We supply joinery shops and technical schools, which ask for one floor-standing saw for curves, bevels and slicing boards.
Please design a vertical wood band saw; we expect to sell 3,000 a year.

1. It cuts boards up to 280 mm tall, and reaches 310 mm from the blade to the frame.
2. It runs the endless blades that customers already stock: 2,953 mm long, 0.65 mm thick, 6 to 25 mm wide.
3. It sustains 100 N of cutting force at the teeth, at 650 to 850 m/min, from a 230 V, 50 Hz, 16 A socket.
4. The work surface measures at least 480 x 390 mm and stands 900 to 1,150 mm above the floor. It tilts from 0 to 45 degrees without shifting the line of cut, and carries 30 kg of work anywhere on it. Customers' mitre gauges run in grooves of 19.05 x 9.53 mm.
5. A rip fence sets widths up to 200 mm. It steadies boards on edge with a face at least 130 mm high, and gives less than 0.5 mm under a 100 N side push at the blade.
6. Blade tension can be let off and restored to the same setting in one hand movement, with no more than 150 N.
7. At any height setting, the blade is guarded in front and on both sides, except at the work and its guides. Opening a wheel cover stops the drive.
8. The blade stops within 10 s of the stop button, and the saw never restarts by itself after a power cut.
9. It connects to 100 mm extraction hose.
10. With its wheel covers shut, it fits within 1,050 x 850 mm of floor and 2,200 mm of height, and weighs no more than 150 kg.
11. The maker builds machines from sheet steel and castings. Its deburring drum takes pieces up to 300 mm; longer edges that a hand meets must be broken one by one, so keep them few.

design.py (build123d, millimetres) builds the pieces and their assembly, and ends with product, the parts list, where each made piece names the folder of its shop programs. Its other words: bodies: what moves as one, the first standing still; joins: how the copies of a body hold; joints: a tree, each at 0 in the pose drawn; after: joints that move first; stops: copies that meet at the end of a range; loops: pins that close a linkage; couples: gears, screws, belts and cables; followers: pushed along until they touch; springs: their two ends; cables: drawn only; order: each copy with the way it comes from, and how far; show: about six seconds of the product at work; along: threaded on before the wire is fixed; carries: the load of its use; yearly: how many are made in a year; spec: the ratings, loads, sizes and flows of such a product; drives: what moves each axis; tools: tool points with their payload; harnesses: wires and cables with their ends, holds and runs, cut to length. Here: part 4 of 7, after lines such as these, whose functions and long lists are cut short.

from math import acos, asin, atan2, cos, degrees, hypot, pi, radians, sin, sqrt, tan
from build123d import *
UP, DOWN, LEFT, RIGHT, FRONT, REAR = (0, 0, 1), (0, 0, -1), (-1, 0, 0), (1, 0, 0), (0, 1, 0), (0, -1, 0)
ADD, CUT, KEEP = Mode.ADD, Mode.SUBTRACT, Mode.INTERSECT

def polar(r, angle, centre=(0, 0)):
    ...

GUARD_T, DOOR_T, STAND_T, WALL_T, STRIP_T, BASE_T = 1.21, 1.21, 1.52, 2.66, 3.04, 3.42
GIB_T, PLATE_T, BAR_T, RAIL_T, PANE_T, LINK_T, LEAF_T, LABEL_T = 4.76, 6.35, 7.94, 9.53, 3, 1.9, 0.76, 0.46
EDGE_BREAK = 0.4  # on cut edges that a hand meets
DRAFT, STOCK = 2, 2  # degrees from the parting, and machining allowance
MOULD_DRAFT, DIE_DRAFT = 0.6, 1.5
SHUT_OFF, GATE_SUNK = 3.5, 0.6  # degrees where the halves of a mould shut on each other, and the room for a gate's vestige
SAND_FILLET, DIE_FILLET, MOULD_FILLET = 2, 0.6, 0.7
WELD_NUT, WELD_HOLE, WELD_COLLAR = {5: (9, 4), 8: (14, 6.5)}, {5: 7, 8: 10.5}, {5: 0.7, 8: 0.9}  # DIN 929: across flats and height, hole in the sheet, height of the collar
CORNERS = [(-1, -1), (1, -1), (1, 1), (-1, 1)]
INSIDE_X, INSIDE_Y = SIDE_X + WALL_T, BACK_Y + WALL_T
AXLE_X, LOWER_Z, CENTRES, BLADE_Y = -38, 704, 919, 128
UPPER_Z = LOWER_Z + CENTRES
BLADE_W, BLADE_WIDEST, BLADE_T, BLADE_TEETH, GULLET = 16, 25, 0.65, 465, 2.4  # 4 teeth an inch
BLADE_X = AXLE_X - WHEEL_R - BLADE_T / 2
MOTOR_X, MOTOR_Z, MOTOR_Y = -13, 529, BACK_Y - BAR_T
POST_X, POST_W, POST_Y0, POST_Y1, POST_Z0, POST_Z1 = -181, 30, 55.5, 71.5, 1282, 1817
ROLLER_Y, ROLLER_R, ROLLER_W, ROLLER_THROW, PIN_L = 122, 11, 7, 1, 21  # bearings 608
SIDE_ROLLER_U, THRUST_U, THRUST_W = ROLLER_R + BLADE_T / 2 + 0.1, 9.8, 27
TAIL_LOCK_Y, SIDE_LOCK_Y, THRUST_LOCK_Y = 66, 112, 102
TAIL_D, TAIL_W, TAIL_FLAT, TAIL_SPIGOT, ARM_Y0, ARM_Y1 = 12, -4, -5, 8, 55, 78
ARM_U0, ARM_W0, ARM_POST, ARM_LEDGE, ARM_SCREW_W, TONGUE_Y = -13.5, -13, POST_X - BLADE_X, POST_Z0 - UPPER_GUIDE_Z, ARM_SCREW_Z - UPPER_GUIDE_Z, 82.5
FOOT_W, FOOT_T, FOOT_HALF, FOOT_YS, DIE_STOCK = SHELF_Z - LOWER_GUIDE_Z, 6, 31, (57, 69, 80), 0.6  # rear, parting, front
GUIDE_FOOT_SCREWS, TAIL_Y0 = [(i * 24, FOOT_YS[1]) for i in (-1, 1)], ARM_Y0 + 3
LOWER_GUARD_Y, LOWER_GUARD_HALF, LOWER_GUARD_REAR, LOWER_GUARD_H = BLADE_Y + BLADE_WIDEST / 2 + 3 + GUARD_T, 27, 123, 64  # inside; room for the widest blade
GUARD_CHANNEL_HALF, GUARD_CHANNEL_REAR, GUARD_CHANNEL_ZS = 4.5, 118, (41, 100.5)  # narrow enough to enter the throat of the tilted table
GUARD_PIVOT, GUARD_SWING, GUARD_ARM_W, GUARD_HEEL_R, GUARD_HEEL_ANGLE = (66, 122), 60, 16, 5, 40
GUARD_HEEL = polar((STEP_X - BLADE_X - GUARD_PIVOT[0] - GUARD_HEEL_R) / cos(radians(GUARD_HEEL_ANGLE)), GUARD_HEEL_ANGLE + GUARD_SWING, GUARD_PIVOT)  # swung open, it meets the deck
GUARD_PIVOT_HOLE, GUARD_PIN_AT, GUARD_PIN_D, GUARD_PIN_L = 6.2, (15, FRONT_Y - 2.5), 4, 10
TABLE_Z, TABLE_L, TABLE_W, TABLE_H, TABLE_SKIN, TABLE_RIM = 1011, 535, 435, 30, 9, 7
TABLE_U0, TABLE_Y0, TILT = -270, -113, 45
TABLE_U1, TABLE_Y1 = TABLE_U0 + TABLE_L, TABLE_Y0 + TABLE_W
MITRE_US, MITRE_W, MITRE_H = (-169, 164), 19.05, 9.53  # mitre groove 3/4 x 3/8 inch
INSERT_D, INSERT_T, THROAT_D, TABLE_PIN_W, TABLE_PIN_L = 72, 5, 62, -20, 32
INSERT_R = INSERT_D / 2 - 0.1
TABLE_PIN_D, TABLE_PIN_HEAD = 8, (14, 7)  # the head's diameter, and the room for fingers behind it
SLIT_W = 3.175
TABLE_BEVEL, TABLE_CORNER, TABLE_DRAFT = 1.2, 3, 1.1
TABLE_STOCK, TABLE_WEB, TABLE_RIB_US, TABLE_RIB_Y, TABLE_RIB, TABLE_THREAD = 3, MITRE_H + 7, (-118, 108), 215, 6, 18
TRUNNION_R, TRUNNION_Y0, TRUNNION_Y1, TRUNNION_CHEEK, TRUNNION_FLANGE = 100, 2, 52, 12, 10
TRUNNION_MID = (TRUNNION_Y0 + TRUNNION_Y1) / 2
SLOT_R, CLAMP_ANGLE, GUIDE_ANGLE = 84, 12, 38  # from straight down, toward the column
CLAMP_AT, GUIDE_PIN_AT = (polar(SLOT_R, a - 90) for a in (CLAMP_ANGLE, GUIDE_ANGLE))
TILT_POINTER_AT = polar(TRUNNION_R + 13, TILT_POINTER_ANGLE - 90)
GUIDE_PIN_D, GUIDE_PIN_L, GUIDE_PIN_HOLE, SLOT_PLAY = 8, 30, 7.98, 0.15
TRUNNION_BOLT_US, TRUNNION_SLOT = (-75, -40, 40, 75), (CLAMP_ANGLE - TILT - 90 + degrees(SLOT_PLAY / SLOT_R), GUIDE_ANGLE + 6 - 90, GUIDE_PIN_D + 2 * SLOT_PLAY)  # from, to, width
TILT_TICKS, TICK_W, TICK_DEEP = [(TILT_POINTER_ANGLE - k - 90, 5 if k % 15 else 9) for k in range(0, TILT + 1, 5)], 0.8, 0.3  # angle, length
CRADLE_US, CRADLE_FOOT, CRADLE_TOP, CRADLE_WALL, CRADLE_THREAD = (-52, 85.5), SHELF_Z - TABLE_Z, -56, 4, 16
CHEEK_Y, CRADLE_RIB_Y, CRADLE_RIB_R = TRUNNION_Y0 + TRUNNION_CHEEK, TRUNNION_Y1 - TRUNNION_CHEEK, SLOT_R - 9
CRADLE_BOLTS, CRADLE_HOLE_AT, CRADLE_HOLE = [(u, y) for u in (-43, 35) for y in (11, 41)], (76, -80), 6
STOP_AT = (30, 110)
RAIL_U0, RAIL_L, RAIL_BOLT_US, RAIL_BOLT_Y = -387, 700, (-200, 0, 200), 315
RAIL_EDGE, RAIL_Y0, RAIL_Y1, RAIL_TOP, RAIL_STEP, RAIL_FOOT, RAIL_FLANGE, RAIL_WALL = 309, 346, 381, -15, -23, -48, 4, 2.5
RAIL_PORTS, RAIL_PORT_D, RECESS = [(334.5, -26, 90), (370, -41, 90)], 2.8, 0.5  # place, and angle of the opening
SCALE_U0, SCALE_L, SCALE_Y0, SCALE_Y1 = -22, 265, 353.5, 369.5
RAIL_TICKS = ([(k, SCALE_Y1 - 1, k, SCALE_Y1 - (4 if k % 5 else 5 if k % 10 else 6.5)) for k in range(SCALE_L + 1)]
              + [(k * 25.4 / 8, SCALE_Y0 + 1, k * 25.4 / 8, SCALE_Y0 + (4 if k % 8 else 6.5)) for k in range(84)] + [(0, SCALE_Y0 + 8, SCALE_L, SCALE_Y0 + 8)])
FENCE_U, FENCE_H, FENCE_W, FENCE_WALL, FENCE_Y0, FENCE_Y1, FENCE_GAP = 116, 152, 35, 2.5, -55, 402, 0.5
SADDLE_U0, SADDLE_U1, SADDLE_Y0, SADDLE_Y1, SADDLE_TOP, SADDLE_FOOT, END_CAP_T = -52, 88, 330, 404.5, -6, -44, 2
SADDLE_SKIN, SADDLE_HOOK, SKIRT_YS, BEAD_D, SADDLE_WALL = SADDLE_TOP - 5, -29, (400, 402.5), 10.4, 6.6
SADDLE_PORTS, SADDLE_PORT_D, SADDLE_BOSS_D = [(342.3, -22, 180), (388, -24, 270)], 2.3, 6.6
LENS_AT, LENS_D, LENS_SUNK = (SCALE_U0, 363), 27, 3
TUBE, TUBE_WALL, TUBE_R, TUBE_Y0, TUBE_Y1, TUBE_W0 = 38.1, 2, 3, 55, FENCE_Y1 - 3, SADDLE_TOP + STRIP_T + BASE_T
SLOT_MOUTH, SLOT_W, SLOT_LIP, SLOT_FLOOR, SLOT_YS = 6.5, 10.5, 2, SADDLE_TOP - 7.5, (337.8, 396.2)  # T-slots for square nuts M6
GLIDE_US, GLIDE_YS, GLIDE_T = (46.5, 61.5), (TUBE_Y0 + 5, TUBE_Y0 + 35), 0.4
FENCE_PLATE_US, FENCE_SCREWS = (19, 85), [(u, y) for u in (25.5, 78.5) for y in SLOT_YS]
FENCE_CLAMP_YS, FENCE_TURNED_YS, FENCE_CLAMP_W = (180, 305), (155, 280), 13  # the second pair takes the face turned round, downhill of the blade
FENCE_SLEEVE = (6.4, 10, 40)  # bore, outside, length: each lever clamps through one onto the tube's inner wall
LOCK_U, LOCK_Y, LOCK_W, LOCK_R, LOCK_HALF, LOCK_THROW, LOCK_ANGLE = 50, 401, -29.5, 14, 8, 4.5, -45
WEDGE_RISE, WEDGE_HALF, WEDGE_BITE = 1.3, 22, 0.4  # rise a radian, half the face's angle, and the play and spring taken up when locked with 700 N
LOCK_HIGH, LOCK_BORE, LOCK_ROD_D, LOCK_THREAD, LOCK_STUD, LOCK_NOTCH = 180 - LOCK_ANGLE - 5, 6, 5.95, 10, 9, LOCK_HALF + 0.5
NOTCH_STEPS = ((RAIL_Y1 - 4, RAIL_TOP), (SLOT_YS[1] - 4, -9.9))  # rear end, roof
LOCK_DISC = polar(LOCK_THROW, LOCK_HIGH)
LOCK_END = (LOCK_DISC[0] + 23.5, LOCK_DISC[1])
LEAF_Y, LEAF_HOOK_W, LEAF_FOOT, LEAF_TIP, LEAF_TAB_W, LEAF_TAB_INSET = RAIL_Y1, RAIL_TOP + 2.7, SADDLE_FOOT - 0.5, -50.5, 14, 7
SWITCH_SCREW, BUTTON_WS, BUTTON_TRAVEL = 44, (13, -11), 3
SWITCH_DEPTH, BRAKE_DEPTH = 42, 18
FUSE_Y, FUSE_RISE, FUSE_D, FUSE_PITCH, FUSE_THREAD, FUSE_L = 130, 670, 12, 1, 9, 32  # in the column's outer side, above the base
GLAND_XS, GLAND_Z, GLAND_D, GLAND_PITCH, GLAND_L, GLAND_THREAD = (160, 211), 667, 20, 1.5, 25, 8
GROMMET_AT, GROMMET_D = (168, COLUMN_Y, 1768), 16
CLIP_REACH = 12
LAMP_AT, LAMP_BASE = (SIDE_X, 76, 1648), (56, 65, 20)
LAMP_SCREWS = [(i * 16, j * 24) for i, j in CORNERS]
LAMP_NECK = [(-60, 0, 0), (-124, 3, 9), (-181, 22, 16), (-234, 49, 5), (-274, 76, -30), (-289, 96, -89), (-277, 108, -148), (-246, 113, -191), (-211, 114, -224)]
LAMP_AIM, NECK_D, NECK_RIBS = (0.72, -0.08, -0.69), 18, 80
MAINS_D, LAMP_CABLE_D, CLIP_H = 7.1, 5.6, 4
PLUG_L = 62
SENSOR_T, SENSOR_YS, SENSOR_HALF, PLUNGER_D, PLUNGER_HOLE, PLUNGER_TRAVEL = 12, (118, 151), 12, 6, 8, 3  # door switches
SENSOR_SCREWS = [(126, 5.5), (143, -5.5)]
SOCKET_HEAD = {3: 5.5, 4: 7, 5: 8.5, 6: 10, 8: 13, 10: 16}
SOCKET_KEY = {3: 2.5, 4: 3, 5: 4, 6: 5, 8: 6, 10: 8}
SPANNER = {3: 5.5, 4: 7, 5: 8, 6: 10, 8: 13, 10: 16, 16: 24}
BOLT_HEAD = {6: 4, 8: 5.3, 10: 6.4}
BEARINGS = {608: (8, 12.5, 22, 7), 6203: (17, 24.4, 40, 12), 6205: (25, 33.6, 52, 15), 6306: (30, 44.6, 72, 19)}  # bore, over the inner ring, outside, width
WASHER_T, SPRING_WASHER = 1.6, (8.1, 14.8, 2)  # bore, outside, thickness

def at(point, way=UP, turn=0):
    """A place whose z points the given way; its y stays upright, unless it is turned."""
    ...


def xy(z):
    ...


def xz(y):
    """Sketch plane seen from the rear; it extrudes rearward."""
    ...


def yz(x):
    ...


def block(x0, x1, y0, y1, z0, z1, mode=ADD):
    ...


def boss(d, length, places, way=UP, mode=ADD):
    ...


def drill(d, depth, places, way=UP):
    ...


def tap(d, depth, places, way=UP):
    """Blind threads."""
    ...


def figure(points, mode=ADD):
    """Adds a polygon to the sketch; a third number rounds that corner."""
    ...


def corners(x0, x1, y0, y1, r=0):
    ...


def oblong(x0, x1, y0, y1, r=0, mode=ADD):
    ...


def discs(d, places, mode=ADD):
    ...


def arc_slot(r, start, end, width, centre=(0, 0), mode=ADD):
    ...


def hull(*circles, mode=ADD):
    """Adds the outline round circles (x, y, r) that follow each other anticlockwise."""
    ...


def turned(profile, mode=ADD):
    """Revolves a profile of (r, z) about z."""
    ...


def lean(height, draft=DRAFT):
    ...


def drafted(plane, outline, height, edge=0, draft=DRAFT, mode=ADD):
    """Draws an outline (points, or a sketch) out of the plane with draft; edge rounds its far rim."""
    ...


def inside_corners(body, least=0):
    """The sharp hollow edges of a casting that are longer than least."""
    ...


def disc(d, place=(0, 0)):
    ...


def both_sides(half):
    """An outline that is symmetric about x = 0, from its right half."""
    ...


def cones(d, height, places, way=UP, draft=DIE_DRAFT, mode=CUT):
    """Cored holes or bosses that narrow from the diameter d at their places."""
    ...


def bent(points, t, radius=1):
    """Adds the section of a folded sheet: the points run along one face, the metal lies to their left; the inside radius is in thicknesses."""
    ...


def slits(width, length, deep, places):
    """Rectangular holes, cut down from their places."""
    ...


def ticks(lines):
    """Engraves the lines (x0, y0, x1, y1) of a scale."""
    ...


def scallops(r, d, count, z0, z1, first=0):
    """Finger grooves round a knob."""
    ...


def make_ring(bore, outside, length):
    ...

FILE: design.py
def arm_casting():
    """Parted on the face of the tongue that lies on the post, and hollow toward the blade."""
    parting, u1, floor = xz(POST_Y1), ARM_POST + POST_W / 2 + 1, ARM_Y0 + 4
    bar, tongue = corners(ARM_U0, u1, ARM_W0, ARM_LEDGE + DIE_STOCK, 1.5), corners(ARM_POST - 8, u1, ARM_W0, ARM_SCREW_W + 8, 3)
    with BuildPart(mode=Mode.PRIVATE) as part:
        for outline, y in ((bar, ARM_Y0), (bar, ARM_Y1), (tongue, TONGUE_Y), (tongue, POST_Y1 - 1.2)):
            drafted(parting, outline, POST_Y1 - y, draft=1)
        drafted(xz(ARM_Y0), corners(ARM_U0 - 10, u1 + 10, ARM_LEDGE + DIE_STOCK / 2, ARM_SCREW_W + 20), ARM_Y0 - POST_Y1, 1, 1, CUT)
        for y0, y1, outline in ((ARM_Y1, floor, (9.5, ARM_POST - 8.5, ARM_W0 + 3, ARM_LEDGE - 3)), (TONGUE_Y, floor, (ARM_POST - 5, u1 - 3, ARM_W0 + 3, ARM_LEDGE - 3)),
                                (TONGUE_Y, POST_Y1 + 5, (ARM_POST - 5, u1 - 3, ARM_LEDGE - 6, ARM_SCREW_W - 6.5)), (TONGUE_Y, POST_Y1 + 5, (ARM_POST + 6.5, u1 - 3, ARM_LEDGE, ARM_SCREW_W + 5))):
            drafted(xz(y0), corners(*outline, 2), y0 - y1, 1, mode=CUT)
        cones(5.2, ARM_Y1 - floor, [(u, ARM_Y1, ARM_LEDGE - 4.6) for u in (ARM_U0 + 5, 4.5)], REAR, 2)
        cones(TAIL_D - 0.5, ARM_Y1 - ARM_Y0, [(0, ARM_Y1, TAIL_W)], REAR)
        cones(4.8, TONGUE_Y - POST_Y1, [(ARM_POST, TONGUE_Y, ARM_SCREW_W)], REAR, 2)
    return part.part


def make_guide_arm():
    with BuildPart() as part:
        add(arm_casting())
        block(ARM_U0, ARM_POST + POST_W, ARM_Y0, POST_Y1, ARM_LEDGE, ARM_SCREW_W, CUT)
        drill(TAIL_D, ARM_Y1 - ARM_Y0, [(0, ARM_Y0, TAIL_W)], FRONT)
        drill(6, -ARM_U0, [(ARM_U0, TAIL_LOCK_Y, TAIL_W)], RIGHT)
        drill(6, TONGUE_Y - POST_Y1, [(ARM_POST, POST_Y1, ARM_SCREW_W)], FRONT)
    return part.part


def foot_casting():
    """Parted through its screw holes."""
    (rear, parting, front), sole, flange, u1 = FOOT_YS, FOOT_W - DIE_STOCK, FOOT_W + FOOT_T, TAIL_D / 2 + 4.5
    outline = [(-FOOT_HALF, sole), (FOOT_HALF, sole), (FOOT_HALF, flange, 1.5), (u1, flange, 2), (u1, TAIL_W + u1, 9), (ARM_U0, TAIL_W + u1, 10), (ARM_U0, flange, 2), (-FOOT_HALF, flange, 1.5)]
    with BuildPart(mode=Mode.PRIVATE) as part:
        for y in (rear, front):
            drafted(xz(parting), outline, parting - y, draft=1)
        drafted(xz(front), corners(ARM_U0 + 3, u1 - 3, flange - 2, TAIL_W - u1 + 2, 2), front - rear - 4, 1, mode=CUT)
        cones(TAIL_D - 0.5, front - rear, [(0, front, TAIL_W)], REAR)
    return part.part


def make_guide_foot():
    with BuildPart() as part:
        add(foot_casting())
        split(bisect_by=xy(FOOT_W))
        drill(TAIL_D, FOOT_YS[2] - FOOT_YS[0], [(0, FOOT_YS[0], TAIL_W)], FRONT)
        drill(6, -ARM_U0, [(ARM_U0, TAIL_LOCK_Y, TAIL_W)], RIGHT)
        drill(6.6, FOOT_T, [(u, y, FOOT_W) for u, y in GUIDE_FOOT_SCREWS])
    return part.part


def make_thumb_screw(length):
    with BuildPart() as part:
        turned([(0, -length), (2.4, -length), (3, 0.6 - length), (3, 0), (5, 0), (5, 3), (8.5, 3, 0.6), (8.5, 15, 1), (0, 15)])
    return part.part


def guard_section(half, rear, front):
    """The inside of a channel that is open to the rear."""
    return [(-half, rear), (-half, front), (half, front), (half, rear)]


def make_lower_guard():
    """Stands on its arm, round the rollers of the lower guide."""
    with BuildPart() as part:
        with BuildSketch(xy(GIB_T)):
            bent(guard_section(LOWER_GUARD_HALF, LOWER_GUARD_REAR, LOWER_GUARD_Y), GUARD_T)
        extrude(amount=LOWER_GUARD_H - GIB_T)
    return part.part


def make_lower_guard_channel():
    """Encloses the blade from the side rollers up to the table."""
    z0, z1 = GUARD_CHANNEL_ZS
    with BuildPart() as part:
        with BuildSketch(xy(z0)):
            bent(guard_section(GUARD_CHANNEL_HALF, GUARD_CHANNEL_REAR, LOWER_GUARD_Y - GUARD_T), GUARD_T)
        extrude(amount=z1 - z0)
        block(0, LOWER_GUARD_HALF, GUARD_CHANNEL_REAR, BLADE_Y, z0, THRUST_W - FOOT_W + ROLLER_R + 3, CUT)
    return part.part


def make_lower_guard_arm():
    """Swings the guard off the blade's slot about a thumb screw. Its pin hangs behind the rim of the lower door, so the guard opens only with that door, whose switch stops the saw."""
    r, side = GUARD_ARM_W / 2, LOWER_GUARD_HALF + GUARD_T
    with BuildPart() as part:
        with BuildSketch():
            oblong(-side, side, LOWER_GUARD_Y, LOWER_GUARD_Y + GUARD_ARM_W, 2)
            hull((side - 3, LOWER_GUARD_Y + r, r), (*GUARD_PIVOT, 10), (*GUARD_HEEL, GUARD_HEEL_R))
            discs(GUARD_PIVOT_HOLE, [GUARD_PIVOT], CUT)
            discs(GUARD_PIN_D, [GUARD_PIN_AT], CUT)
        extrude(amount=GIB_T)
    return part.part


# Table and trunnion: x and z from the tilt axis


def table_cells(inset, pads):
    """The rooms between rim, ribs and pads, with round corners."""
    rim, half = TABLE_RIM + inset, TABLE_RIB / 2 + inset
    with BuildSketch(mode=Mode.PRIVATE) as cells:
        oblong(TABLE_U0 + rim, TABLE_U1 - rim, TABLE_Y0 + rim, TABLE_Y1 - rim)
        for u in TABLE_RIB_US:
            oblong(u - half, u + half, TABLE_Y0, TABLE_Y1, mode=CUT)
        for y in (TRUNNION_MID, TABLE_RIB_Y):
            oblong(TABLE_U0, TABLE_U1, y - half, y + half, mode=CUT)
        for u0, u1, y0, y1 in pads:
            oblong(u0 - inset, u1 + inset, y0 - inset, y1 + inset, mode=CUT)
        fillet(cells.vertices(), 4.5 + inset)
    return cells.sketch


def table_casting():
    """Cast top down: a skin with a rim and ribs."""
    under, stop_u, seat = -TABLE_H - STOCK, STOP_AT[0] - BLADE_X, INSERT_D / 2 + 8
    high = [(*TABLE_RIB_US, TRUNNION_MID - 12, TRUNNION_MID + 12), (TABLE_U0, TABLE_U0 + TABLE_PIN_L - 2, BLADE_Y - 11, BLADE_Y + 11), (stop_u - 11, TABLE_U1, STOP_AT[1] - 11, STOP_AT[1] + 11),
            *[(u - 11 - 10 * (u > 0), u + 11 + 5 * (u < 0), RAIL_BOLT_Y - 12, TABLE_Y1) for u in RAIL_BOLT_US]]
    low = [*[(u - 16, u + 16, TABLE_Y0, TABLE_Y1) for u in MITRE_US], (-seat, seat, BLADE_Y - seat, BLADE_Y + seat), (-5, 5, TRUNNION_MID, TABLE_RIB_Y)]
    with BuildPart(mode=Mode.PRIVATE) as part:
        drafted(xy(TABLE_STOCK), corners(TABLE_U0, TABLE_U1, TABLE_Y0, TABLE_Y1, TABLE_CORNER), under - TABLE_STOCK, draft=TABLE_DRAFT)
        drafted(xy(under), table_cells(0, high + low), -TABLE_SKIN - under, 3, mode=CUT)
        drafted(xy(under), table_cells(0.4, high), -TABLE_WEB - under, 3, mode=CUT)
        drafted(xy(under), corners(TABLE_RIB_US[0] - 9, TABLE_RIB_US[0] + 9, BLADE_Y - 7, BLADE_Y + 7), -TABLE_WEB - under, 3, mode=CUT)
        drafted(xy(-TABLE_WEB), disc(THROAT_D - 2 * STOCK, (0, BLADE_Y)), TABLE_WEB - TABLE_SKIN, 3, mode=CUT)
    return part.part


def table_groove(width, depth):
    """The section of a groove in the top, with its edges broken."""
    return both_sides([(width / 2, -depth), (width / 2, -EDGE_BREAK), (width / 2 + EDGE_BREAK, 0)])


def make_table():
    with BuildPart() as part:
        with BuildSketch():
            oblong(TABLE_U0, TABLE_U1, TABLE_Y0, TABLE_Y1, TABLE_CORNER)
        extrude(amount=-TABLE_H)
        chamfer(part.edges().group_by(Axis.Z)[-1], TABLE_BEVEL)
        add(table_casting(), mode=KEEP)
        chamfer(part.faces().sort_by(Axis.Z)[0].outer_wire().edges(), EDGE_BREAK)
        with BuildSketch(xz(TABLE_Y1)):
            with Locations(*[(u, 0) for u in MITRE_US]):
                figure(table_groove(MITRE_W, MITRE_H))
        extrude(amount=TABLE_W, mode=CUT)
        drill(INSERT_D, INSERT_T, [(0, BLADE_Y, 0)], DOWN)
        drill(THROAT_D, TABLE_H, [(0, BLADE_Y, 0)], DOWN)
        with BuildSketch(yz(0)):
            with Locations((BLADE_Y, 0)):
                figure(table_groove(SLIT_W, TABLE_H))
        extrude(amount=TABLE_U0, mode=CUT)
        drill(TABLE_PIN_D, TABLE_PIN_L, [(TABLE_U0, BLADE_Y, TABLE_PIN_W)], RIGHT)
        tap(8, TABLE_THREAD, [(u, TRUNNION_MID, -TABLE_H) for u in TRUNNION_BOLT_US])
        tap(6, TABLE_THREAD, [(u, RAIL_BOLT_Y, -TABLE_H) for u in RAIL_BOLT_US])
    return part.part


def make_table_insert():
    """Its slot flares below, for the blade at a tilt."""
    r, skin, flat = INSERT_R, 2.8, INSERT_R - GATE_SUNK
    with BuildSketch() as hollows:  # between four ribs
        Circle(r - 1.6)
        oblong(flat - 1.6, r, -r, r, mode=CUT)
        for u in (-20, -10, 8, 18):
            oblong(u - 0.6, u + 0.6, -r, r, mode=CUT)
        fillet(hollows.vertices().filter_by(lambda v: v.Y != 0), 1.2)
    with BuildPart() as part:
        turned([(0, 0), (r, 0), (r - 0.1, -INSERT_T), (0, -INSERT_T)])
        with BuildSketch(xz(r)):  # a flat keeps the gate off the seat
            figure([(flat, 0), (flat - 0.1, -INSERT_T), (r + 1, -INSERT_T), (r + 1, 0)])
        extrude(amount=2 * r, mode=CUT)
        drafted(xy(-INSERT_T), hollows.sketch, INSERT_T - skin, MOULD_FILLET, 1, CUT)
        with BuildSketch(xz(BLADE_W)):
            figure([(-2, 0), (-2, -0.6, 0.5), (-1.4 - INSERT_T, -INSERT_T), (2.1, -INSERT_T), (2, 0)])
        extrude(amount=2 * BLADE_W, mode=CUT)
        fillet(inside_corners(part.part), 1)
        with BuildSketch(yz(0)):
            figure(both_sides([(1, 0), (1.1, -INSERT_T)]))
        extrude(amount=-INSERT_D, mode=CUT)
    return part.part


def make_table_pin():
    """It slides into the reamed hole and levels the two sides of the slit; a taper of 1 in 50 at the mouth keeps it in, and the fingers twist it out by its head."""
    r, neck, head = TABLE_PIN_D / 2, TABLE_PIN_HEAD[1], TABLE_PIN_HEAD[0] / 2
    with BuildPart() as part:
        turned([(0, -28), (r - 0.6, -28), (r - 0.015, -25), (r - 0.015, -2.5), (r + 0.01 + neck / 100, neck, 0.5), (head, neck), (head, neck + 4, 1), (0, neck + 4)])
    return part.part


def trunnion_casting():
    """Parted on its flange; the two cheeks hang from it."""
    parting, r, depth = STOCK - TABLE_H, TRUNNION_R + STOCK, TRUNNION_R - TABLE_H + 2 * STOCK
    with BuildPart(mode=Mode.PRIVATE) as part:
        drafted(xy(parting), corners(-r - 5, r + 5, TRUNNION_Y0 - 3, TRUNNION_Y1 + 3), -depth - 1, draft=1.1)
        boss(2 * r, 2 * TRUNNION_Y1, [(0, -TRUNNION_MID, 0)], FRONT, KEEP)
        with BuildSketch(yz(-r)):
            root, flare = -TABLE_H - TRUNNION_FLANGE - STOCK, lean(depth, 1.1)
            figure([(CHEEK_Y + 1.5, -r - 1), (CRADLE_RIB_Y - 1.5, -r - 1), (CRADLE_RIB_Y - 1.5 - flare, root, 3), (CHEEK_Y + 1.5 + flare, root, 3)])
        extrude(amount=2 * r, mode=CUT)
    return part.part


def make_trunnion():
    under = -TABLE_H - TRUNNION_FLANGE
    with BuildPart() as part:
        add(trunnion_casting())
        boss(2 * TRUNNION_R, TRUNNION_Y1 - TRUNNION_Y0, [(0, TRUNNION_Y0, 0)], FRONT, KEEP)
        split(bisect_by=xy(-TABLE_H), keep=Keep.BOTTOM)
        block(-TRUNNION_R, TRUNNION_R, CHEEK_Y, CRADLE_RIB_Y, -TRUNNION_R, under, CUT)
        with BuildSketch(xz(CHEEK_Y)):
            arc_slot(SLOT_R, *TRUNNION_SLOT)
        extrude(amount=TRUNNION_CHEEK, mode=CUT)
        with BuildSketch(xz(TRUNNION_Y0 + TICK_DEEP)):
            for angle, length in TILT_TICKS:
                SlotCenterPoint(polar(TRUNNION_R, angle), polar(TRUNNION_R - length, angle), TICK_W)
        extrude(amount=TICK_DEEP, mode=CUT)
        drill(9, TRUNNION_FLANGE, [(u, TRUNNION_MID, under) for u in TRUNNION_BOLT_US])
    return part.part


def cradle_hollow():
    """A vault under the seats, between the bosses of the bolts, and pockets that rise from it into the rib."""
    (u0, u1), wall, base, ((left, rear), (_, front), (right, _), _) = CRADLE_US, CRADLE_WALL, xy(CRADLE_FOOT), CRADLE_BOLTS
    side = lambda y, neck: [(left + 7, y, 4), (right - 8, y, 4), (right - 8, neck, 7), (right + 8, neck, 7), (right + 8, y, 4), (u1 - wall, y, 4)]
    with BuildPart(mode=Mode.PRIVATE) as hollow:
        drafted(base, side(TRUNNION_Y0 + wall, rear + 8) + side(TRUNNION_Y1 - wall, front - 8)[::-1], CRADLE_TOP - 10 - CRADLE_FOOT, draft=DIE_DRAFT)
        drill(2 * (TRUNNION_R + wall), TRUNNION_Y1, [(0, 0, 0)], FRONT)
        fillet(hollow.faces().filter_by(GeomType.CYLINDER).sort_by(SortBy.AREA)[-1].edges(), 0.8)
        between, full = (rear + 7.5, front - 7.5), (CHEEK_Y + 2, CRADLE_RIB_Y - 3.5)
        for start, end, ys, roof in ((u0 + wall, left + 12, between, -100.5), (left - 0.5, left + 12, between, -97), (11, right - 8.5, full, CLAMP_AT[1] - 6.5), (CLAMP_AT[0] + 6, right + 15, between, -75.5),
                                     (right - 3, GUIDE_PIN_AT[0] - 5, between, -71), (right + 8.5, 66, full, GUIDE_PIN_AT[1] - 6.5), (GUIDE_PIN_AT[0] + 5.5, u1 - wall - 0.5, full, CRADLE_TOP - wall)):
            drafted(base, corners(start, end, *ys, 3), roof - CRADLE_FOOT, 1.2, DIE_DRAFT)
    return hollow.part


def cradle_pins():
    """The cored holes of the clamp and the guide pin."""
    with BuildPart(mode=Mode.PRIVATE) as pins:
        cones(6.6, CRADLE_RIB_Y - CHEEK_Y + 2, [(u, CHEEK_Y - 2, w) for u, w in (CLAMP_AT, GUIDE_PIN_AT)], FRONT, mode=ADD)
    return pins.part


def cradle_casting():
    """Two seats for the trunnion's cheeks and the rib between them."""
    (u0, u1), foot = CRADLE_US, CRADLE_FOOT
    with BuildPart(mode=Mode.PRIVATE) as part:
        for start, y0, y1, r, high in ((7, CHEEK_Y - 2, CRADLE_RIB_Y, CRADLE_RIB_R, CRADLE_TOP), (u0, TRUNNION_Y0 - 2, TRUNNION_Y1, TRUNNION_R, CRADLE_TOP - 4)):
            with BuildPart(mode=Mode.PRIVATE) as level:
                with BuildSketch(xz(y1)):
                    figure([(u0, foot), (u1, foot), (u1, high), (0, high), (u0, -100)])
                    Circle(r, mode=CUT)
                extrude(amount=y1 - y0)
                drafted(xy(foot), corners(start, u1, y0, y1, 3), high - foot, draft=DIE_DRAFT, mode=KEEP)
            add(level.part)
        add(cradle_hollow(), mode=CUT)
        fillet(inside_corners(part.part, 50), DIE_FILLET)
        add(cradle_pins(), mode=CUT)
        cones(6.6, CRADLE_THREAD + 4, [(u, y, foot) for u, y in CRADLE_BOLTS])
    return part.part


def make_cradle():
    with BuildPart() as part:
        add(cradle_casting())
        split(bisect_by=xz(TRUNNION_Y0), keep=Keep.BOTTOM)
        drill(2 * TRUNNION_R, TRUNNION_CHEEK, [(0, TRUNNION_Y0, 0)], FRONT)
        for d, (u, w) in ((8, CLAMP_AT), (GUIDE_PIN_HOLE, GUIDE_PIN_AT)):
            drill(d, CRADLE_RIB_Y - CHEEK_Y, [(u, CHEEK_Y, w)], FRONT)
        drill(CRADLE_HOLE, 2 * CRADLE_WALL, [(CRADLE_HOLE_AT[0], TRUNNION_Y0, CRADLE_HOLE_AT[1])], FRONT)
        tap(8, CRADLE_THREAD, [(u, y, CRADLE_FOOT) for u, y in CRADLE_BOLTS])
        drill(4, 2 * CRADLE_WALL, [(TILT_POINTER_AT[0], TRUNNION_Y0, TILT_POINTER_AT[1])], FRONT)
    return part.part


def make_tilt_pointer():
    with BuildPart() as part:
        with BuildSketch():
            figure([(-4.5, -5, 2), (4.5, -5, 2), (4.5, 4), (0, 12.5), (-4.5, 4)])
            discs(4.5, [(0, 0)], CUT)
        extrude(amount=GUARD_T)
    return part.part


def make_clamp_lever(hub, reach, stud, length):
    """A bought ratchet lever with a stud, which points to -z; the handle lies toward +x."""
    high = 1.5 * hub
    with BuildPart() as part:
        for x, z, wide, thick in ((0, 0.72 * high, 0.9 * hub, 0.5 * high), (reach, high + 6, 0.55 * hub, 0.36 * hub)):
            with BuildSketch(yz(x)):
                oblong(-wide / 2, wide / 2, z - thick / 2, z + thick / 2, 0.12 * hub)
        loft()
        fillet(part.faces().sort_by(Axis.X)[-1].edges(), 0.08 * hub)
        turned([*shank(stud, length), (stud / 2, 0), (0.4 * hub, 0), (0.4 * hub, 5), (0.47 * hub, 5), (hub / 2, high, 1.5), (0, high)])
        drill(0.6 * hub, hub, [(0, 0, high - 2.5)])
        add(Pos(0, 0, high - 2.5) * make_button_screw(4, 6))
    return part.part


# Rail and fence


def screw_ports(d, ports):
    """Open ports (y, z, angle of the opening) for tapping screws."""
    for y, w, angle in ports:
        discs(d, [(y, w)], CUT)
        figure([(y, w), *[polar(2 * d, angle + side * 30, (y, w)) for side in (-1, 1)]], CUT)


def rail_outline():
    """A flange under the table, the boss of a screw port, and the box that the saddle rides on."""
    under, (y, w, _) = -TABLE_H, RAIL_PORTS[0]
    with BuildSketch(mode=Mode.PRIVATE) as outline:
        figure([(RAIL_EDGE, under, 0.5), (RAIL_EDGE, under - RAIL_FLANGE, 0.5), (RAIL_Y0, under - RAIL_FLANGE, 1), (RAIL_Y0, RAIL_FOOT, 1), (RAIL_Y1, RAIL_FOOT, 1), (RAIL_Y1, RAIL_STEP, 0.5),
                (RAIL_Y1 - 3, RAIL_STEP, 0.5), (RAIL_Y1 - 4, RAIL_TOP, 4), (RAIL_Y0, RAIL_TOP, 1), (RAIL_Y0, under), (y + 3, under), (y + 3, w), (y - 3, w), (y - 3, under)])
        discs(8, [(y, w)])
    return outline.sketch


def make_rail():
    under, wall, (y, w, _) = -TABLE_H, RAIL_WALL, RAIL_PORTS[1]
    with BuildPart() as part:
        with BuildSketch(yz(RAIL_U0)):
            add(rail_outline())
            oblong(SCALE_Y0 - 1, SCALE_Y1 + 0.5, RAIL_TOP - RECESS, RAIL_TOP, mode=CUT)
            oblong(RAIL_BOLT_Y - 0.5, RAIL_BOLT_Y + 4.5, under - RECESS, under, mode=CUT)
            figure([(RAIL_Y0 + wall, RAIL_FOOT + wall, 1), (RAIL_Y1 - wall, RAIL_FOOT + wall, 1), (RAIL_Y1 - wall, RAIL_STEP - wall, 0.5), (RAIL_Y1 - 3 - wall, RAIL_STEP - wall, 2),
                    (RAIL_Y1 - 4 - wall, RAIL_TOP - wall, 1.5), (RAIL_Y0 + wall, RAIL_TOP - wall, 1)], CUT)
            oblong(y - 3.5, y + 3.5, RAIL_FOOT + 1, w + 3.5, 1)
            screw_ports(RAIL_PORT_D, RAIL_PORTS)
        extrude(amount=RAIL_L)
        drill(6.6, RAIL_FLANGE, [(u, RAIL_BOLT_Y, under) for u in RAIL_BOLT_US], DOWN)
    return part.part


def make_rail_cap():
    """The same at both ends; the saddle runs out over it."""
    with BuildPart() as part:
        with BuildSketch(Plane.YZ):
            add(rail_outline())
            discs(3.8, [port[:2] for port in RAIL_PORTS], CUT)
        extrude(amount=END_CAP_T)
    return part.part


def make_rail_scale():
    """Millimetres toward the front, eighths of an inch toward the table."""
    with BuildPart() as part:
        block(-6, SCALE_L + 3, SCALE_Y0, SCALE_Y1, 0, LABEL_T)
        ticks(RAIL_TICKS)
    return part.part


def make_saddle():
    """A top with two T-slots, a hook behind the rail, and a skirt whose bead holds the cam's rod. The underside is."""
    seat, top, skin, under, (back, front), rib = RAIL_TOP, SADDLE_TOP, SADDLE_SKIN, SLOT_FLOOR - 2, SKIRT_YS, SADDLE_PORTS[1][0]
    hook, floor, skirt = RAIL_Y0 - SADDLE_WALL, SLOT_FLOOR - SADDLE_WALL, SADDLE_Y1 - SADDLE_WALL
    with BuildPart() as part:
        with BuildSketch(yz(SADDLE_U0)):
            figure([(SADDLE_Y0, top, 0.5), (SADDLE_Y0, under, 0.5), (hook, under, 1), (hook, SADDLE_HOOK, 1), (RAIL_Y0, SADDLE_HOOK, 0.5), (RAIL_Y0, seat),
                    (SCALE_Y0 - 3, seat), (SCALE_Y0 - 3, seat + 1.5, 0.5), (SCALE_Y1 + 1, seat + 1.5, 0.5), (SCALE_Y1 + 1, seat, 0.5),
                    (LEAF_Y - 1.5, seat), (LEAF_Y - 1.5, LEAF_HOOK_W), (SCALE_Y1 + 4.5, LEAF_HOOK_W, 0.5), (SCALE_Y1 + 4.5, skin, 0.5),
                    (rib - 3, skin, 1), (rib - 3, SADDLE_PORTS[1][1]), (rib + 3, SADDLE_PORTS[1][1]), (rib + 3, floor, 1.5), (skirt, floor, 1.5), (skirt, LOCK_W),
                    (back, LOCK_W), (back, SADDLE_FOOT, 0.5), (front, SADDLE_FOOT, 0.5), (front, LOCK_W), (SADDLE_Y1, LOCK_W), (SADDLE_Y1, top, 0.5)])
            oblong(RAIL_Y0 + 2, SLOT_YS[1] - 11, top - RECESS, top, mode=CUT)
            for y in SLOT_YS:
                oblong(y - SLOT_MOUTH / 2, y + SLOT_MOUTH / 2, SLOT_FLOOR, top, mode=CUT)
                oblong(y - SLOT_W / 2, y + SLOT_W / 2, SLOT_FLOOR, top - SLOT_LIP, mode=CUT)
            discs(BEAD_D, [(LOCK_Y, LOCK_W)])
            discs(LOCK_BORE + 0.3, [(LOCK_Y, LOCK_W)], CUT)
            discs(SADDLE_BOSS_D, [SADDLE_PORTS[1][:2]])
            screw_ports(SADDLE_PORT_D, SADDLE_PORTS)
        extrude(amount=SADDLE_U1 - SADDLE_U0)
        for y, roof in NOTCH_STEPS:
            with BuildSketch(xy(roof)):
                figure(cam_notch(y))
            extrude(amount=SADDLE_FOOT - roof, mode=CUT)
        drill(LENS_D - 3, top - seat, [(*LENS_AT, top)], DOWN)
        drill(LENS_D, LENS_SUNK, [(*LENS_AT, top)], DOWN)
    return part.part


def cam_notch(y):
    return corners(LOCK_U - LOCK_NOTCH, LOCK_U + LOCK_NOTCH, y, SADDLE_Y1 + 12, 6.5)


def make_saddle_cap():
    """It keeps the nuts, the leaf and the cam's rod in the saddle."""
    under, hook, front = SLOT_FLOOR - 2, RAIL_Y0 - SADDLE_WALL, SKIRT_YS[1]
    with BuildPart() as part:
        with BuildSketch(Plane.YZ):
            figure([(SADDLE_Y0, SADDLE_TOP, 0.5), (SADDLE_Y0, under, 0.5), (hook, under, 1), (hook, SADDLE_HOOK, 1), (RAIL_Y0 - 0.2, SADDLE_HOOK, 1), (RAIL_Y0 - 0.2, RAIL_TOP + 1),
                    (RAIL_Y1 + 2, RAIL_TOP + 1, 2), (RAIL_Y1 + 2, SADDLE_FOOT, 1), (front, SADDLE_FOOT, 0.5), (front, LOCK_W), (SADDLE_Y1, LOCK_W), (SADDLE_Y1, SADDLE_TOP, 0.5)])
            discs(BEAD_D, [(LOCK_Y, LOCK_W)])
            discs(3.1, [port[:2] for port in SADDLE_PORTS], CUT)
        extrude(amount=END_CAP_T)
    return part.part


def make_lens():
    r = LENS_D / 2 - 0.05
    with BuildPart() as part:
        with BuildSketch(Plane.XZ):
            with BuildLine():
                Polyline((0, 3), (0, 0), (r, 0), (r, 1.5))
                TangentArc((0, 3), (r, 1.5), tangent=(1, 0))
            make_face()
        revolve(axis=Axis.Z)
        block(-0.15, 0.15, -11, 11, 0, 0.2, CUT)
        block(r - GATE_SUNK, r, -r, r, 0, 3, CUT)  # a flat keeps the gate off the seat
    return part.part

def make_clamp_leaf():
    """Hangs in the saddle, with two tabs under its skirt; the cam presses it on the rail."""
    u0, u1 = SADDLE_U0 + LEAF_TAB_INSET, SADDLE_U1 - LEAF_TAB_INSET
    with BuildPart() as part:
        with BuildSketch(yz(SADDLE_U0 + 0.2)):
            bent([(SKIRT_YS[1], LEAF_TIP), (SKIRT_YS[1], LEAF_FOOT), (LEAF_Y + LEAF_T, LEAF_FOOT), (LEAF_Y + LEAF_T, LEAF_HOOK_W + LEAF_T), (LEAF_Y - 5.5, LEAF_HOOK_W + LEAF_T)], LEAF_T, 1.5)
        extrude(amount=SADDLE_U1 - SADDLE_U0 - 0.4)
        for start, end in ((SADDLE_U0, u0), (u0 + LEAF_TAB_W, u1 - LEAF_TAB_W), (u1, SADDLE_U1)):
            block(start, end, LEAF_Y, SADDLE_Y1, LEAF_TIP, LEAF_FOOT + 1.5, CUT)
    return part.part


def cam_outline():
    """Its pivot is at the origin, and the handle on +x. A self-locking face bears on the leaf; it rises 1 in all, so it grips wherever the extrusions lie in their tolerance."""
    reach, centre, (end, middle) = LOCK_Y - LEAF_Y - LEAF_T + WEDGE_BITE, polar(WEDGE_RISE, 270 - LOCK_ANGLE), LOCK_END
    face = [polar(reach, 180 - LOCK_ANGLE + side * WEDGE_HALF, centre) for side in (-1, 0, 1)]
    with BuildSketch(mode=Mode.PRIVATE) as outline:
        with BuildLine():
            ThreePointArc(face)
            Polyline(face[2], polar(LOCK_R, LOCK_HIGH + 72, LOCK_DISC), polar(LOCK_R, LOCK_HIGH - 37, LOCK_DISC), face[0])
        make_face()
        discs(2 * LOCK_R, [LOCK_DISC])
        figure([(0, middle - LOCK_HALF), (end, middle - LOCK_HALF, 1), (end, middle + LOCK_HALF, 1), (0, middle + LOCK_HALF)])
        fillet([corner for corner in outline.vertices() if 0 < corner.X < LOCK_R and abs(corner.Y - middle) < LOCK_HALF + 1], 5)
    return outline.sketch


def make_lock_cam():
    with BuildPart() as part:
        extrude(cam_outline(), LOCK_HALF, both=True)
        drill(LOCK_BORE, 2 * LOCK_HALF, [(0, 0, -LOCK_HALF)])
        tap(8, LOCK_THREAD, [(*LOCK_END, 0)], LEFT)
    return part.part


def make_cam_rod():
    return make_pin(LOCK_ROD_D, SADDLE_U1 - SADDLE_U0 - 0.4)


def make_lock_handle():
    with BuildPart() as part:
        turned([(0, -LOCK_STUD), (4, -LOCK_STUD), (4, 0), (0, 0)])
        hexagon(12, 0, 6)
        turned([(0, 6), (8.5, 6, 1), (14, 34, 20), (14.5, 73), (14.1, 73.3), (14.5, 73.6), (14.5, 78.5, 1.5), (0, 80)])
        for first in (23, 37):
            scallops(15.3, 3.6, 6, 20, 80, first)
    return part.part


def make_fence_plate():
    with BuildPart() as part:
        with BuildSketch():
            oblong(*FENCE_PLATE_US, SADDLE_Y0 + 1.5, SADDLE_Y1 - 1.5, 1)
            discs(6.6, FENCE_SCREWS, CUT)
        extrude(amount=STRIP_T)
    return part.part


def make_tube_pad():
    with BuildPart() as part:  # lifts the tube over the table
        block(FENCE_W + 4, FENCE_W + TUBE - 4, SADDLE_Y0 + 4, FENCE_Y1 - 4, 0, BASE_T)
    return part.part


def make_square_nut():
    """DIN 557 M6"""
    with BuildPart() as part:
        block(-5, 5, -5, 5, 0, 5)
        drill(6, 5, [(0, 0, 0)])
    return part.part


def make_fence_tube():
    with BuildPart() as part:
        with BuildSketch(xz(TUBE_Y1)):
            for inset, mode in ((0, ADD), (TUBE_WALL, CUT)):
                oblong(FENCE_W + inset, FENCE_W + TUBE - inset, TUBE_W0 + inset, TUBE_W0 + TUBE - inset, TUBE_R - inset, mode)
        extrude(amount=TUBE_Y1 - TUBE_Y0)
        drill(6.6, TUBE, [(FENCE_W, y, FENCE_CLAMP_W) for y in FENCE_CLAMP_YS + FENCE_TURNED_YS], RIGHT)
        drill(FENCE_SLEEVE[1] + 0.2, TUBE_WALL, [(FENCE_W, y, FENCE_CLAMP_W) for y in FENCE_TURNED_YS], RIGHT)
        drill(FENCE_SLEEVE[1] + 0.2, TUBE_WALL, [(FENCE_W + TUBE, y, FENCE_CLAMP_W) for y in FENCE_CLAMP_YS], LEFT)
    return part.part


def make_tube_plug():
    with BuildPart() as part:
        with BuildSketch():
            RectangleRounded(TUBE, TUBE, 3)
        extrude(amount=4)
        chamfer(part.edges().group_by(Axis.Z)[-1], 1)
        with BuildSketch():
            RectangleRounded(TUBE - 3.94, TUBE - 3.94, 1)
            Rectangle(TUBE - 8, TUBE - 8, mode=CUT)
        extrude(amount=-10)
    return part.part


def make_fence():
    """It stands for tall work and lies down for low: a T-slot in the back and one in the foot."""
    wall, web, slot, edge = FENCE_WALL, 24, FENCE_CLAMP_W - FENCE_GAP, 0.5
    with BuildPart() as part:
        with BuildSketch(xz(FENCE_Y1)):
            figure([(0, 0, edge), (FENCE_W, 0, edge), (FENCE_W, 38), (3, 133, 8), (3, FENCE_H - 3, 3), (12, FENCE_H - 3, edge), (12, FENCE_H, edge), (0, FENCE_H, edge)])
            figure([(wall, 65), (web - 1.2, 65), (wall, 127, 0.8)], CUT)
            oblong(wall, web - 0.5, 15, 62, 0.5, CUT)
            figure([(web + wall, 24), (FENCE_W - wall, 24), (FENCE_W - wall, 38), (web + wall, 55, 0.8)], CUT)
            oblong(web + wall, FENCE_W - wall, slot - 9, slot + 9, mode=CUT)
            oblong(web + wall, FENCE_W, slot - 3.5, slot + 3.5, mode=CUT)
            oblong(4, 22, wall, 11, mode=CUT)
            oblong(9.5, 16.5, 0, 11, mode=CUT)
        extrude(amount=FENCE_Y1 - FENCE_Y0)
    return part.part


def make_slot_nut():
    with BuildPart() as part:
        block(-10, 10, -8, 8, 0, 5)
        drill(6, 5, [(0, 0, 0)])
    return part.part


def make_fence_glide():
    """Stuck under the tube's far end, so that the face can stand on either side of the tube or lie down."""
    with BuildPart() as part:
        block(*GLIDE_US, *GLIDE_YS, -GLIDE_T, 0)
    return part.part


# Electrics; what is bought is drawn from outside


def make_switch_case():
    """The brake's module, with its cooling fins, sits behind the contactor."""
    with BuildPart() as part:
        with BuildSketch():
            RectangleRounded(56, 104, 10)
            discs(4.5, [(0, i * SWITCH_SCREW) for i in (-1, 1)], CUT)
        extrude(amount=4)
        with BuildSketch(xy(4)):
            RectangleRounded(44, 62, 4)
        extrude(amount=10, taper=8)
        block(-20, 20, -35, 35, -SWITCH_DEPTH, 0)
        block(-15, 15, -35, 35, -SWITCH_DEPTH - BRAKE_DEPTH, -SWITCH_DEPTH)
        for k in range(1, 5):
            block(-20, 20, -35, 35, -SWITCH_DEPTH - 4 * k - 1, -SWITCH_DEPTH - 4 * k)
        for w in BUTTON_WS:
            block(-13.2, 13.2, w - 10.2, w + 10.2, 3, 14, CUT)
    return part.part


def make_switch_button():
    with BuildPart() as part:
        block(-13, 13, -10, 10, 6, 20)
        fillet(part.edges().group_by(Axis.Z)[-1], 1.5)
    return part.part


def make_fuse_holder():
    """For a fuse 5 x 20, behind a slotted cap."""
    r = FUSE_D / 2
    with BuildPart() as part:
        turned([(0, -FUSE_L), (r - 1, -FUSE_L), (r - 1, -FUSE_THREAD), (r, -FUSE_THREAD), (r, 0), (7.5, 0), (7.5, 3, 0.5), (5.5, 3), (5.5, 6, 0.5), (0, 6)])
        slits(8, 1.2, 1.5, [(0, 0, 6)])
    return part.part


def make_switch_pad():
    """Welded inside the side wall, under a door switch."""
    with BuildPart() as part:
        with BuildSketch(yz(INSIDE_X)):
            oblong(*SENSOR_YS, -SENSOR_HALF, SENSOR_HALF, 2)
            discs(3, SENSOR_SCREWS, CUT)
        extrude(amount=GIB_T)
    return part.part


def make_door_switch():
    with BuildPart() as part:
        with BuildSketch(yz(-SENSOR_T / 2)):
            oblong(*SENSOR_YS, -SENSOR_HALF, SENSOR_HALF, 2)
            discs(3.2, SENSOR_SCREWS, CUT)
        extrude(amount=SENSOR_T)
        drill(PLUNGER_D - 1.9, 9, [(0, SENSOR_YS[1], 0)], REAR)
    return part.part


def make_door_plunger():
    """Pressed in by the shut door; its tip is at the origin."""
    r = PLUNGER_D / 2
    with BuildPart() as part:
        turned([(0, -15), (r - 1, -15), (r - 1, -6), (r, -6), (r, 0, 0.5), (0, 0)])
    return part.part


def make_lamp():
    """Base with the driver, flexible neck and head; drawn from the wall, as in the frame."""
    head, (wide, high, thick) = at(LAMP_NECK[-1], LAMP_AIM), LAMP_BASE
    with BuildPart() as part:
        with BuildSketch(yz(0)):
            RectangleRounded(wide, high, 3)
        extrude(amount=-thick)
        with BuildSketch(yz(-thick)):
            RectangleRounded(wide - 6, high - 2, 4)
        extrude(amount=-20)
        with BuildSketch(yz(-thick - 20)):
            RectangleRounded(wide - 6, high - 2, 4)
        with BuildSketch(yz(-thick - 32)):
            RectangleRounded(38, 42, 16)
        loft()
        add(at((-thick - 32, 0, 0), LEFT) * Cone(19, 12, 9, align=(Align.CENTER, Align.CENTER, Align.MIN), mode=Mode.PRIVATE))
        drill(4.5, thick, [(0, a, b) for a, b in LAMP_SCREWS], LEFT)
        with BuildSketch(yz(-thick)):
            for (a, b), (i, j) in zip(LAMP_SCREWS, CORNERS):
                oblong(*sorted((a - i * 6, i * wide)), *sorted((b - j * 6, j * high)), 5)
        extrude(amount=-32, mode=CUT)
        neck = Edge.make_spline(LAMP_NECK, [Vector(LEFT), Vector(LAMP_AIM)])
        with Locations(*[at(neck @ (k / NECK_RIBS), neck % (k / NECK_RIBS)) for k in range(NECK_RIBS + 1)]):
            Sphere(NECK_D / 2)
        with BuildPart(mode=Mode.PRIVATE) as shade:
            turned([(0, -2), (11, -2), (12, 14), (21, 16, 3), (34, 54, 30), (34, 71), (33.3, 71.5), (34.5, 72), (34.5, 112, 2), (30, 112), (29, 106), (0, 106)])
            scallops(35.4, 4.4, 30, 74, 113)
            for d, proud in ((14, 4.5), (9, 7)):  # its push button
                boss(d, proud, [(*polar(23.5, 150), 34)], (*polar(1, 150), -0.34))
            drill(6, 8, [(*polar(17, k * 45), 13) for k in range(8)])
        add(head * shade.part)
    return part.part


def make_gland():
    r = GLAND_D / 2
    with BuildPart() as part:
        turned([(0, -GLAND_THREAD), (r, -GLAND_THREAD), (r, 6), (11.3, 6), (11.3, GLAND_L - 1.5, 5), (5.5, GLAND_L - 1.5), (5.5, GLAND_L), (0, GLAND_L)])
        hexagon(24, 0, 4)
        hexagon(23, 5.5, 17)
        drill(MAINS_D, GLAND_L + GLAND_THREAD, [(0, 0, -GLAND_THREAD)])
    return part.part


def make_grommet():
    with BuildPart() as part:
        turned([(LAMP_CABLE_D / 2, -WALL_T - 2), (9, -WALL_T - 2), (9, -WALL_T), (GROMMET_D / 2, -WALL_T), (GROMMET_D / 2, 0), (10.5, 0), (10, 5, 2), (LAMP_CABLE_D / 2, 5)])
    return part.part


def make_cable_clip():
    """The cable runs along x, and the screw stands on +y."""
    with BuildPart() as part:
        with BuildSketch(yz(-6)):
            discs(2 * CLIP_H, [(0, CLIP_H)])
            oblong(0, CLIP_REACH + 6, 0, 2.4)
            discs(LAMP_CABLE_D, [(0, CLIP_H)], CUT)
        extrude(amount=12)
        drill(4.5, 3, [(0, CLIP_REACH, 0)])
    return part.part


def make_stick_clip():
    """The cable runs along x."""
    with BuildPart() as part:
        with BuildSketch(yz(-5)):
            discs(2 * CLIP_H, [(0, CLIP_H)])
            discs(LAMP_CABLE_D, [(0, CLIP_H)], CUT)
        extrude(amount=10)
        block(-9, 9, -9, 9, 0, 1.2)
    return part.part


def make_earth_stud():
    with BuildPart() as part:
        turned([(0, 0), (6.5, 0), (6.5, 1), (2.5, 1), (2.5, 11.5), (2, 12), (0, 12)])
    return part.part


def make_mains_plug():
    """CEE 7/7, moulded on the cord, which leaves at z = 0."""
    with BuildPart() as part:
        turned([(0, 0), (5, 0), (6.5, 20), (18.5, 38, 6), (18.5, PLUG_L, 1), (0, PLUG_L)])
        boss(4.8, 19, [(i * 9.5, 0, PLUG_L) for i in (-1, 1)])
    return part.part


# Standard parts


def hexagon(across, z0, z1, mode=ADD):
    with BuildSketch(xy(z0)) as outline:
        RegularPolygon(across / 2, 6, major_radius=False)
    extrude(outline.sketch, z1 - z0, mode=mode)


def shank(d, length):
    return [(0, -length), (d / 2 - 0.5, -length), (d / 2, 0.5 - length)]


def make_cap_screw(d, length):
    """ISO 4762"""
    with BuildPart() as part:
        turned([*shank(d, length), (d / 2, 0), (SOCKET_HEAD[d] / 2, 0), (SOCKET_HEAD[d] / 2, 0.9 * d), (0.45 * SOCKET_HEAD[d], d), (0, d)])
        hexagon(SOCKET_KEY[d], 0.45 * d, d, CUT)
    return part.part


def make_button_screw(d, length):
    """ISO 7380"""
    r, high = {3: 5.7, 4: 7.6, 5: 9.5, 6: 10.5, 8: 14}[d] / 2, 0.55 * d
    with BuildPart() as part:
        turned([*shank(d, length), (d / 2, 0), (r, 0), (r, 0.25 * high), (0.55 * r, high, 0.5 * r), (0, high)])
        hexagon(0.62 * d, 0.4 * high, high, CUT)
    return part.part


def make_sunk_screw(d, length):
    """ISO 10642"""
    with BuildPart() as part:
        turned([*shank(d, length), (d / 2, -0.62 * d), (1.12 * d, 0), (0, 0)])
        hexagon(0.62 * d, -0.44 * d, 0, CUT)
    return part.part


def make_pan_screw(d, length):
    """ISO 7045, and the tapping screw of that shape"""
    r, high = {2.9: (2.75, 2.4), 3: (2.8, 2.4), 3.5: (3.3, 2.9), 4: (4, 3.1), 5: (4.75, 3.7)}[d]
    with BuildPart() as part:
        turned([*shank(d, length), (d / 2, 0), (r, 0), (r, high, 0.5 * high), (0, high)])
        block(-0.5 * r, 0.5 * r, -0.12 * r, 0.12 * r, 0.4 * high, high, CUT)
        block(-0.12 * r, 0.12 * r, -0.5 * r, 0.5 * r, 0.4 * high, high, CUT)
    return part.part


def make_hex_bolt(d, length):
    """ISO 4017"""
    with BuildPart() as part:
        turned([*shank(d, length), (d / 2, 0), (0, 0)])
        hexagon(SPANNER[d], 0, BOLT_HEAD[d])
    return part.part


def make_set_screw(d, length):
    """ISO 4026"""
    with BuildPart() as part:
        turned([*shank(d, length), (d / 2, 0), (0, 0)])
        hexagon(d / 2, -d / 2, 0, CUT)
    return part.part


def make_weld_nut(d):
    """DIN 929; its collar centres it in the sheet."""
    flats, high = WELD_NUT[d]
    with BuildPart() as part:
        hexagon(flats, 0, high)
        boss(WELD_HOLE[d] - 0.1, WELD_COLLAR[d], [(0, 0, 0)], DOWN)
        drill(d, high + WELD_COLLAR[d], [(0, 0, high)], DOWN)
    return part.part


def make_nut(d, high):
    with BuildPart() as part:
        hexagon(SPANNER[d], 0, high)
        drill(d, high, [(0, 0, 0)])
    return part.part


def make_lock_nut(d, high):
    """ISO 7040"""
    with BuildPart() as part:
        hexagon(SPANNER[d], 0, 0.755 * high)
        turned([(0, 0), (0.47 * SPANNER[d], 0), (0.47 * SPANNER[d], high, 2), (0, high)])
        drill(d, high, [(0, 0, 0)])
    return part.part


def make_spring_washer():
    """DIN 127, pressed flat"""
    with BuildPart() as part:
        add(make_ring(*SPRING_WASHER))
        block(0, SPRING_WASHER[1], -0.4, 0.4, 0, SPRING_WASHER[2], CUT)
    return part.part


def make_circlip(groove, thick, back, lug):
    """DIN 472, as it sits in a groove of that diameter."""
    r = groove / 2
    with BuildPart() as part:
        with BuildSketch():
            Circle(r)
            discs(2 * (r - 0.75 * back), [(back / 4, 0)], CUT)
            lugs = [polar(r - lug / 2 - 0.2, a) for a in (-17, 17)]
            discs(lug, lugs)
            discs(2.5, lugs, CUT)
            figure([(0, 0), polar(groove, -11), polar(groove, 11)], CUT)
        extrude(amount=thick)
    return part.part


def make_pin(d, length):
    with BuildPart() as part:
        turned([(0, 0), (0.4 * d, 0), (d / 2, 0.1 * d), (d / 2, length - 0.1 * d), (0.4 * d, length), (0, length)])
    return part.part


def make_pull_dowel(d, length):
    """ISO 8735: hardened, and tapped M5 for a puller"""
    with BuildPart() as part:
        add(make_pin(d, length))
        tap(5, 8, [(0, 0, 0)])
    return part.part


def make_spring_pin(d, length):
    """ISO 8752, as it sits in its hole"""
    with BuildPart() as part:
        turned([(0.3 * d, 0), (0.42 * d, 0), (d / 2, 0.15 * d), (d / 2, length - 0.15 * d), (0.42 * d, length), (0.3 * d, length)])
    return part.part


def make_rivet(d, grip):
    with BuildPart() as part:
        turned([(0, -grip - 0.6 * d), (0.87 * d, -grip - 0.6 * d, 0.55 * d), (0.87 * d, -grip), (d / 2, -grip), (d / 2, 0), (0.87 * d, 0), (0.87 * d, 0.6 * d, 0.55 * d), (0, 0.6 * d)])
    return part.part


def make_inner_ring(number):
    bore, shoulder, _, width = BEARINGS[number]
    return make_ring(bore, shoulder, width)


def make_outer_ring(number):
    _, shoulder, outside, width = BEARINGS[number]
    land = outside / 2 - 0.2 * (outside - shoulder)
    with BuildPart() as part:
        turned([(shoulder / 2 + 0.05, 0.3), (land, 0.3), (land, 0), (outside / 2, 0), (outside / 2, width), (land, width), (land, width - 0.3), (shoulder / 2 + 0.05, width - 0.3)])
    return part.part


# Places of the modules
SPINDLE = at((AXLE_X, 0, LOWER_Z), FRONT)
MOTOR = at((MOTOR_X, MOTOR_Y, MOTOR_Z), FRONT)
UPPER = Pos(AXLE_X, 0, UPPER_Z)
AXLE = at((AXLE_X, 0, UPPER_Z), FRONT)
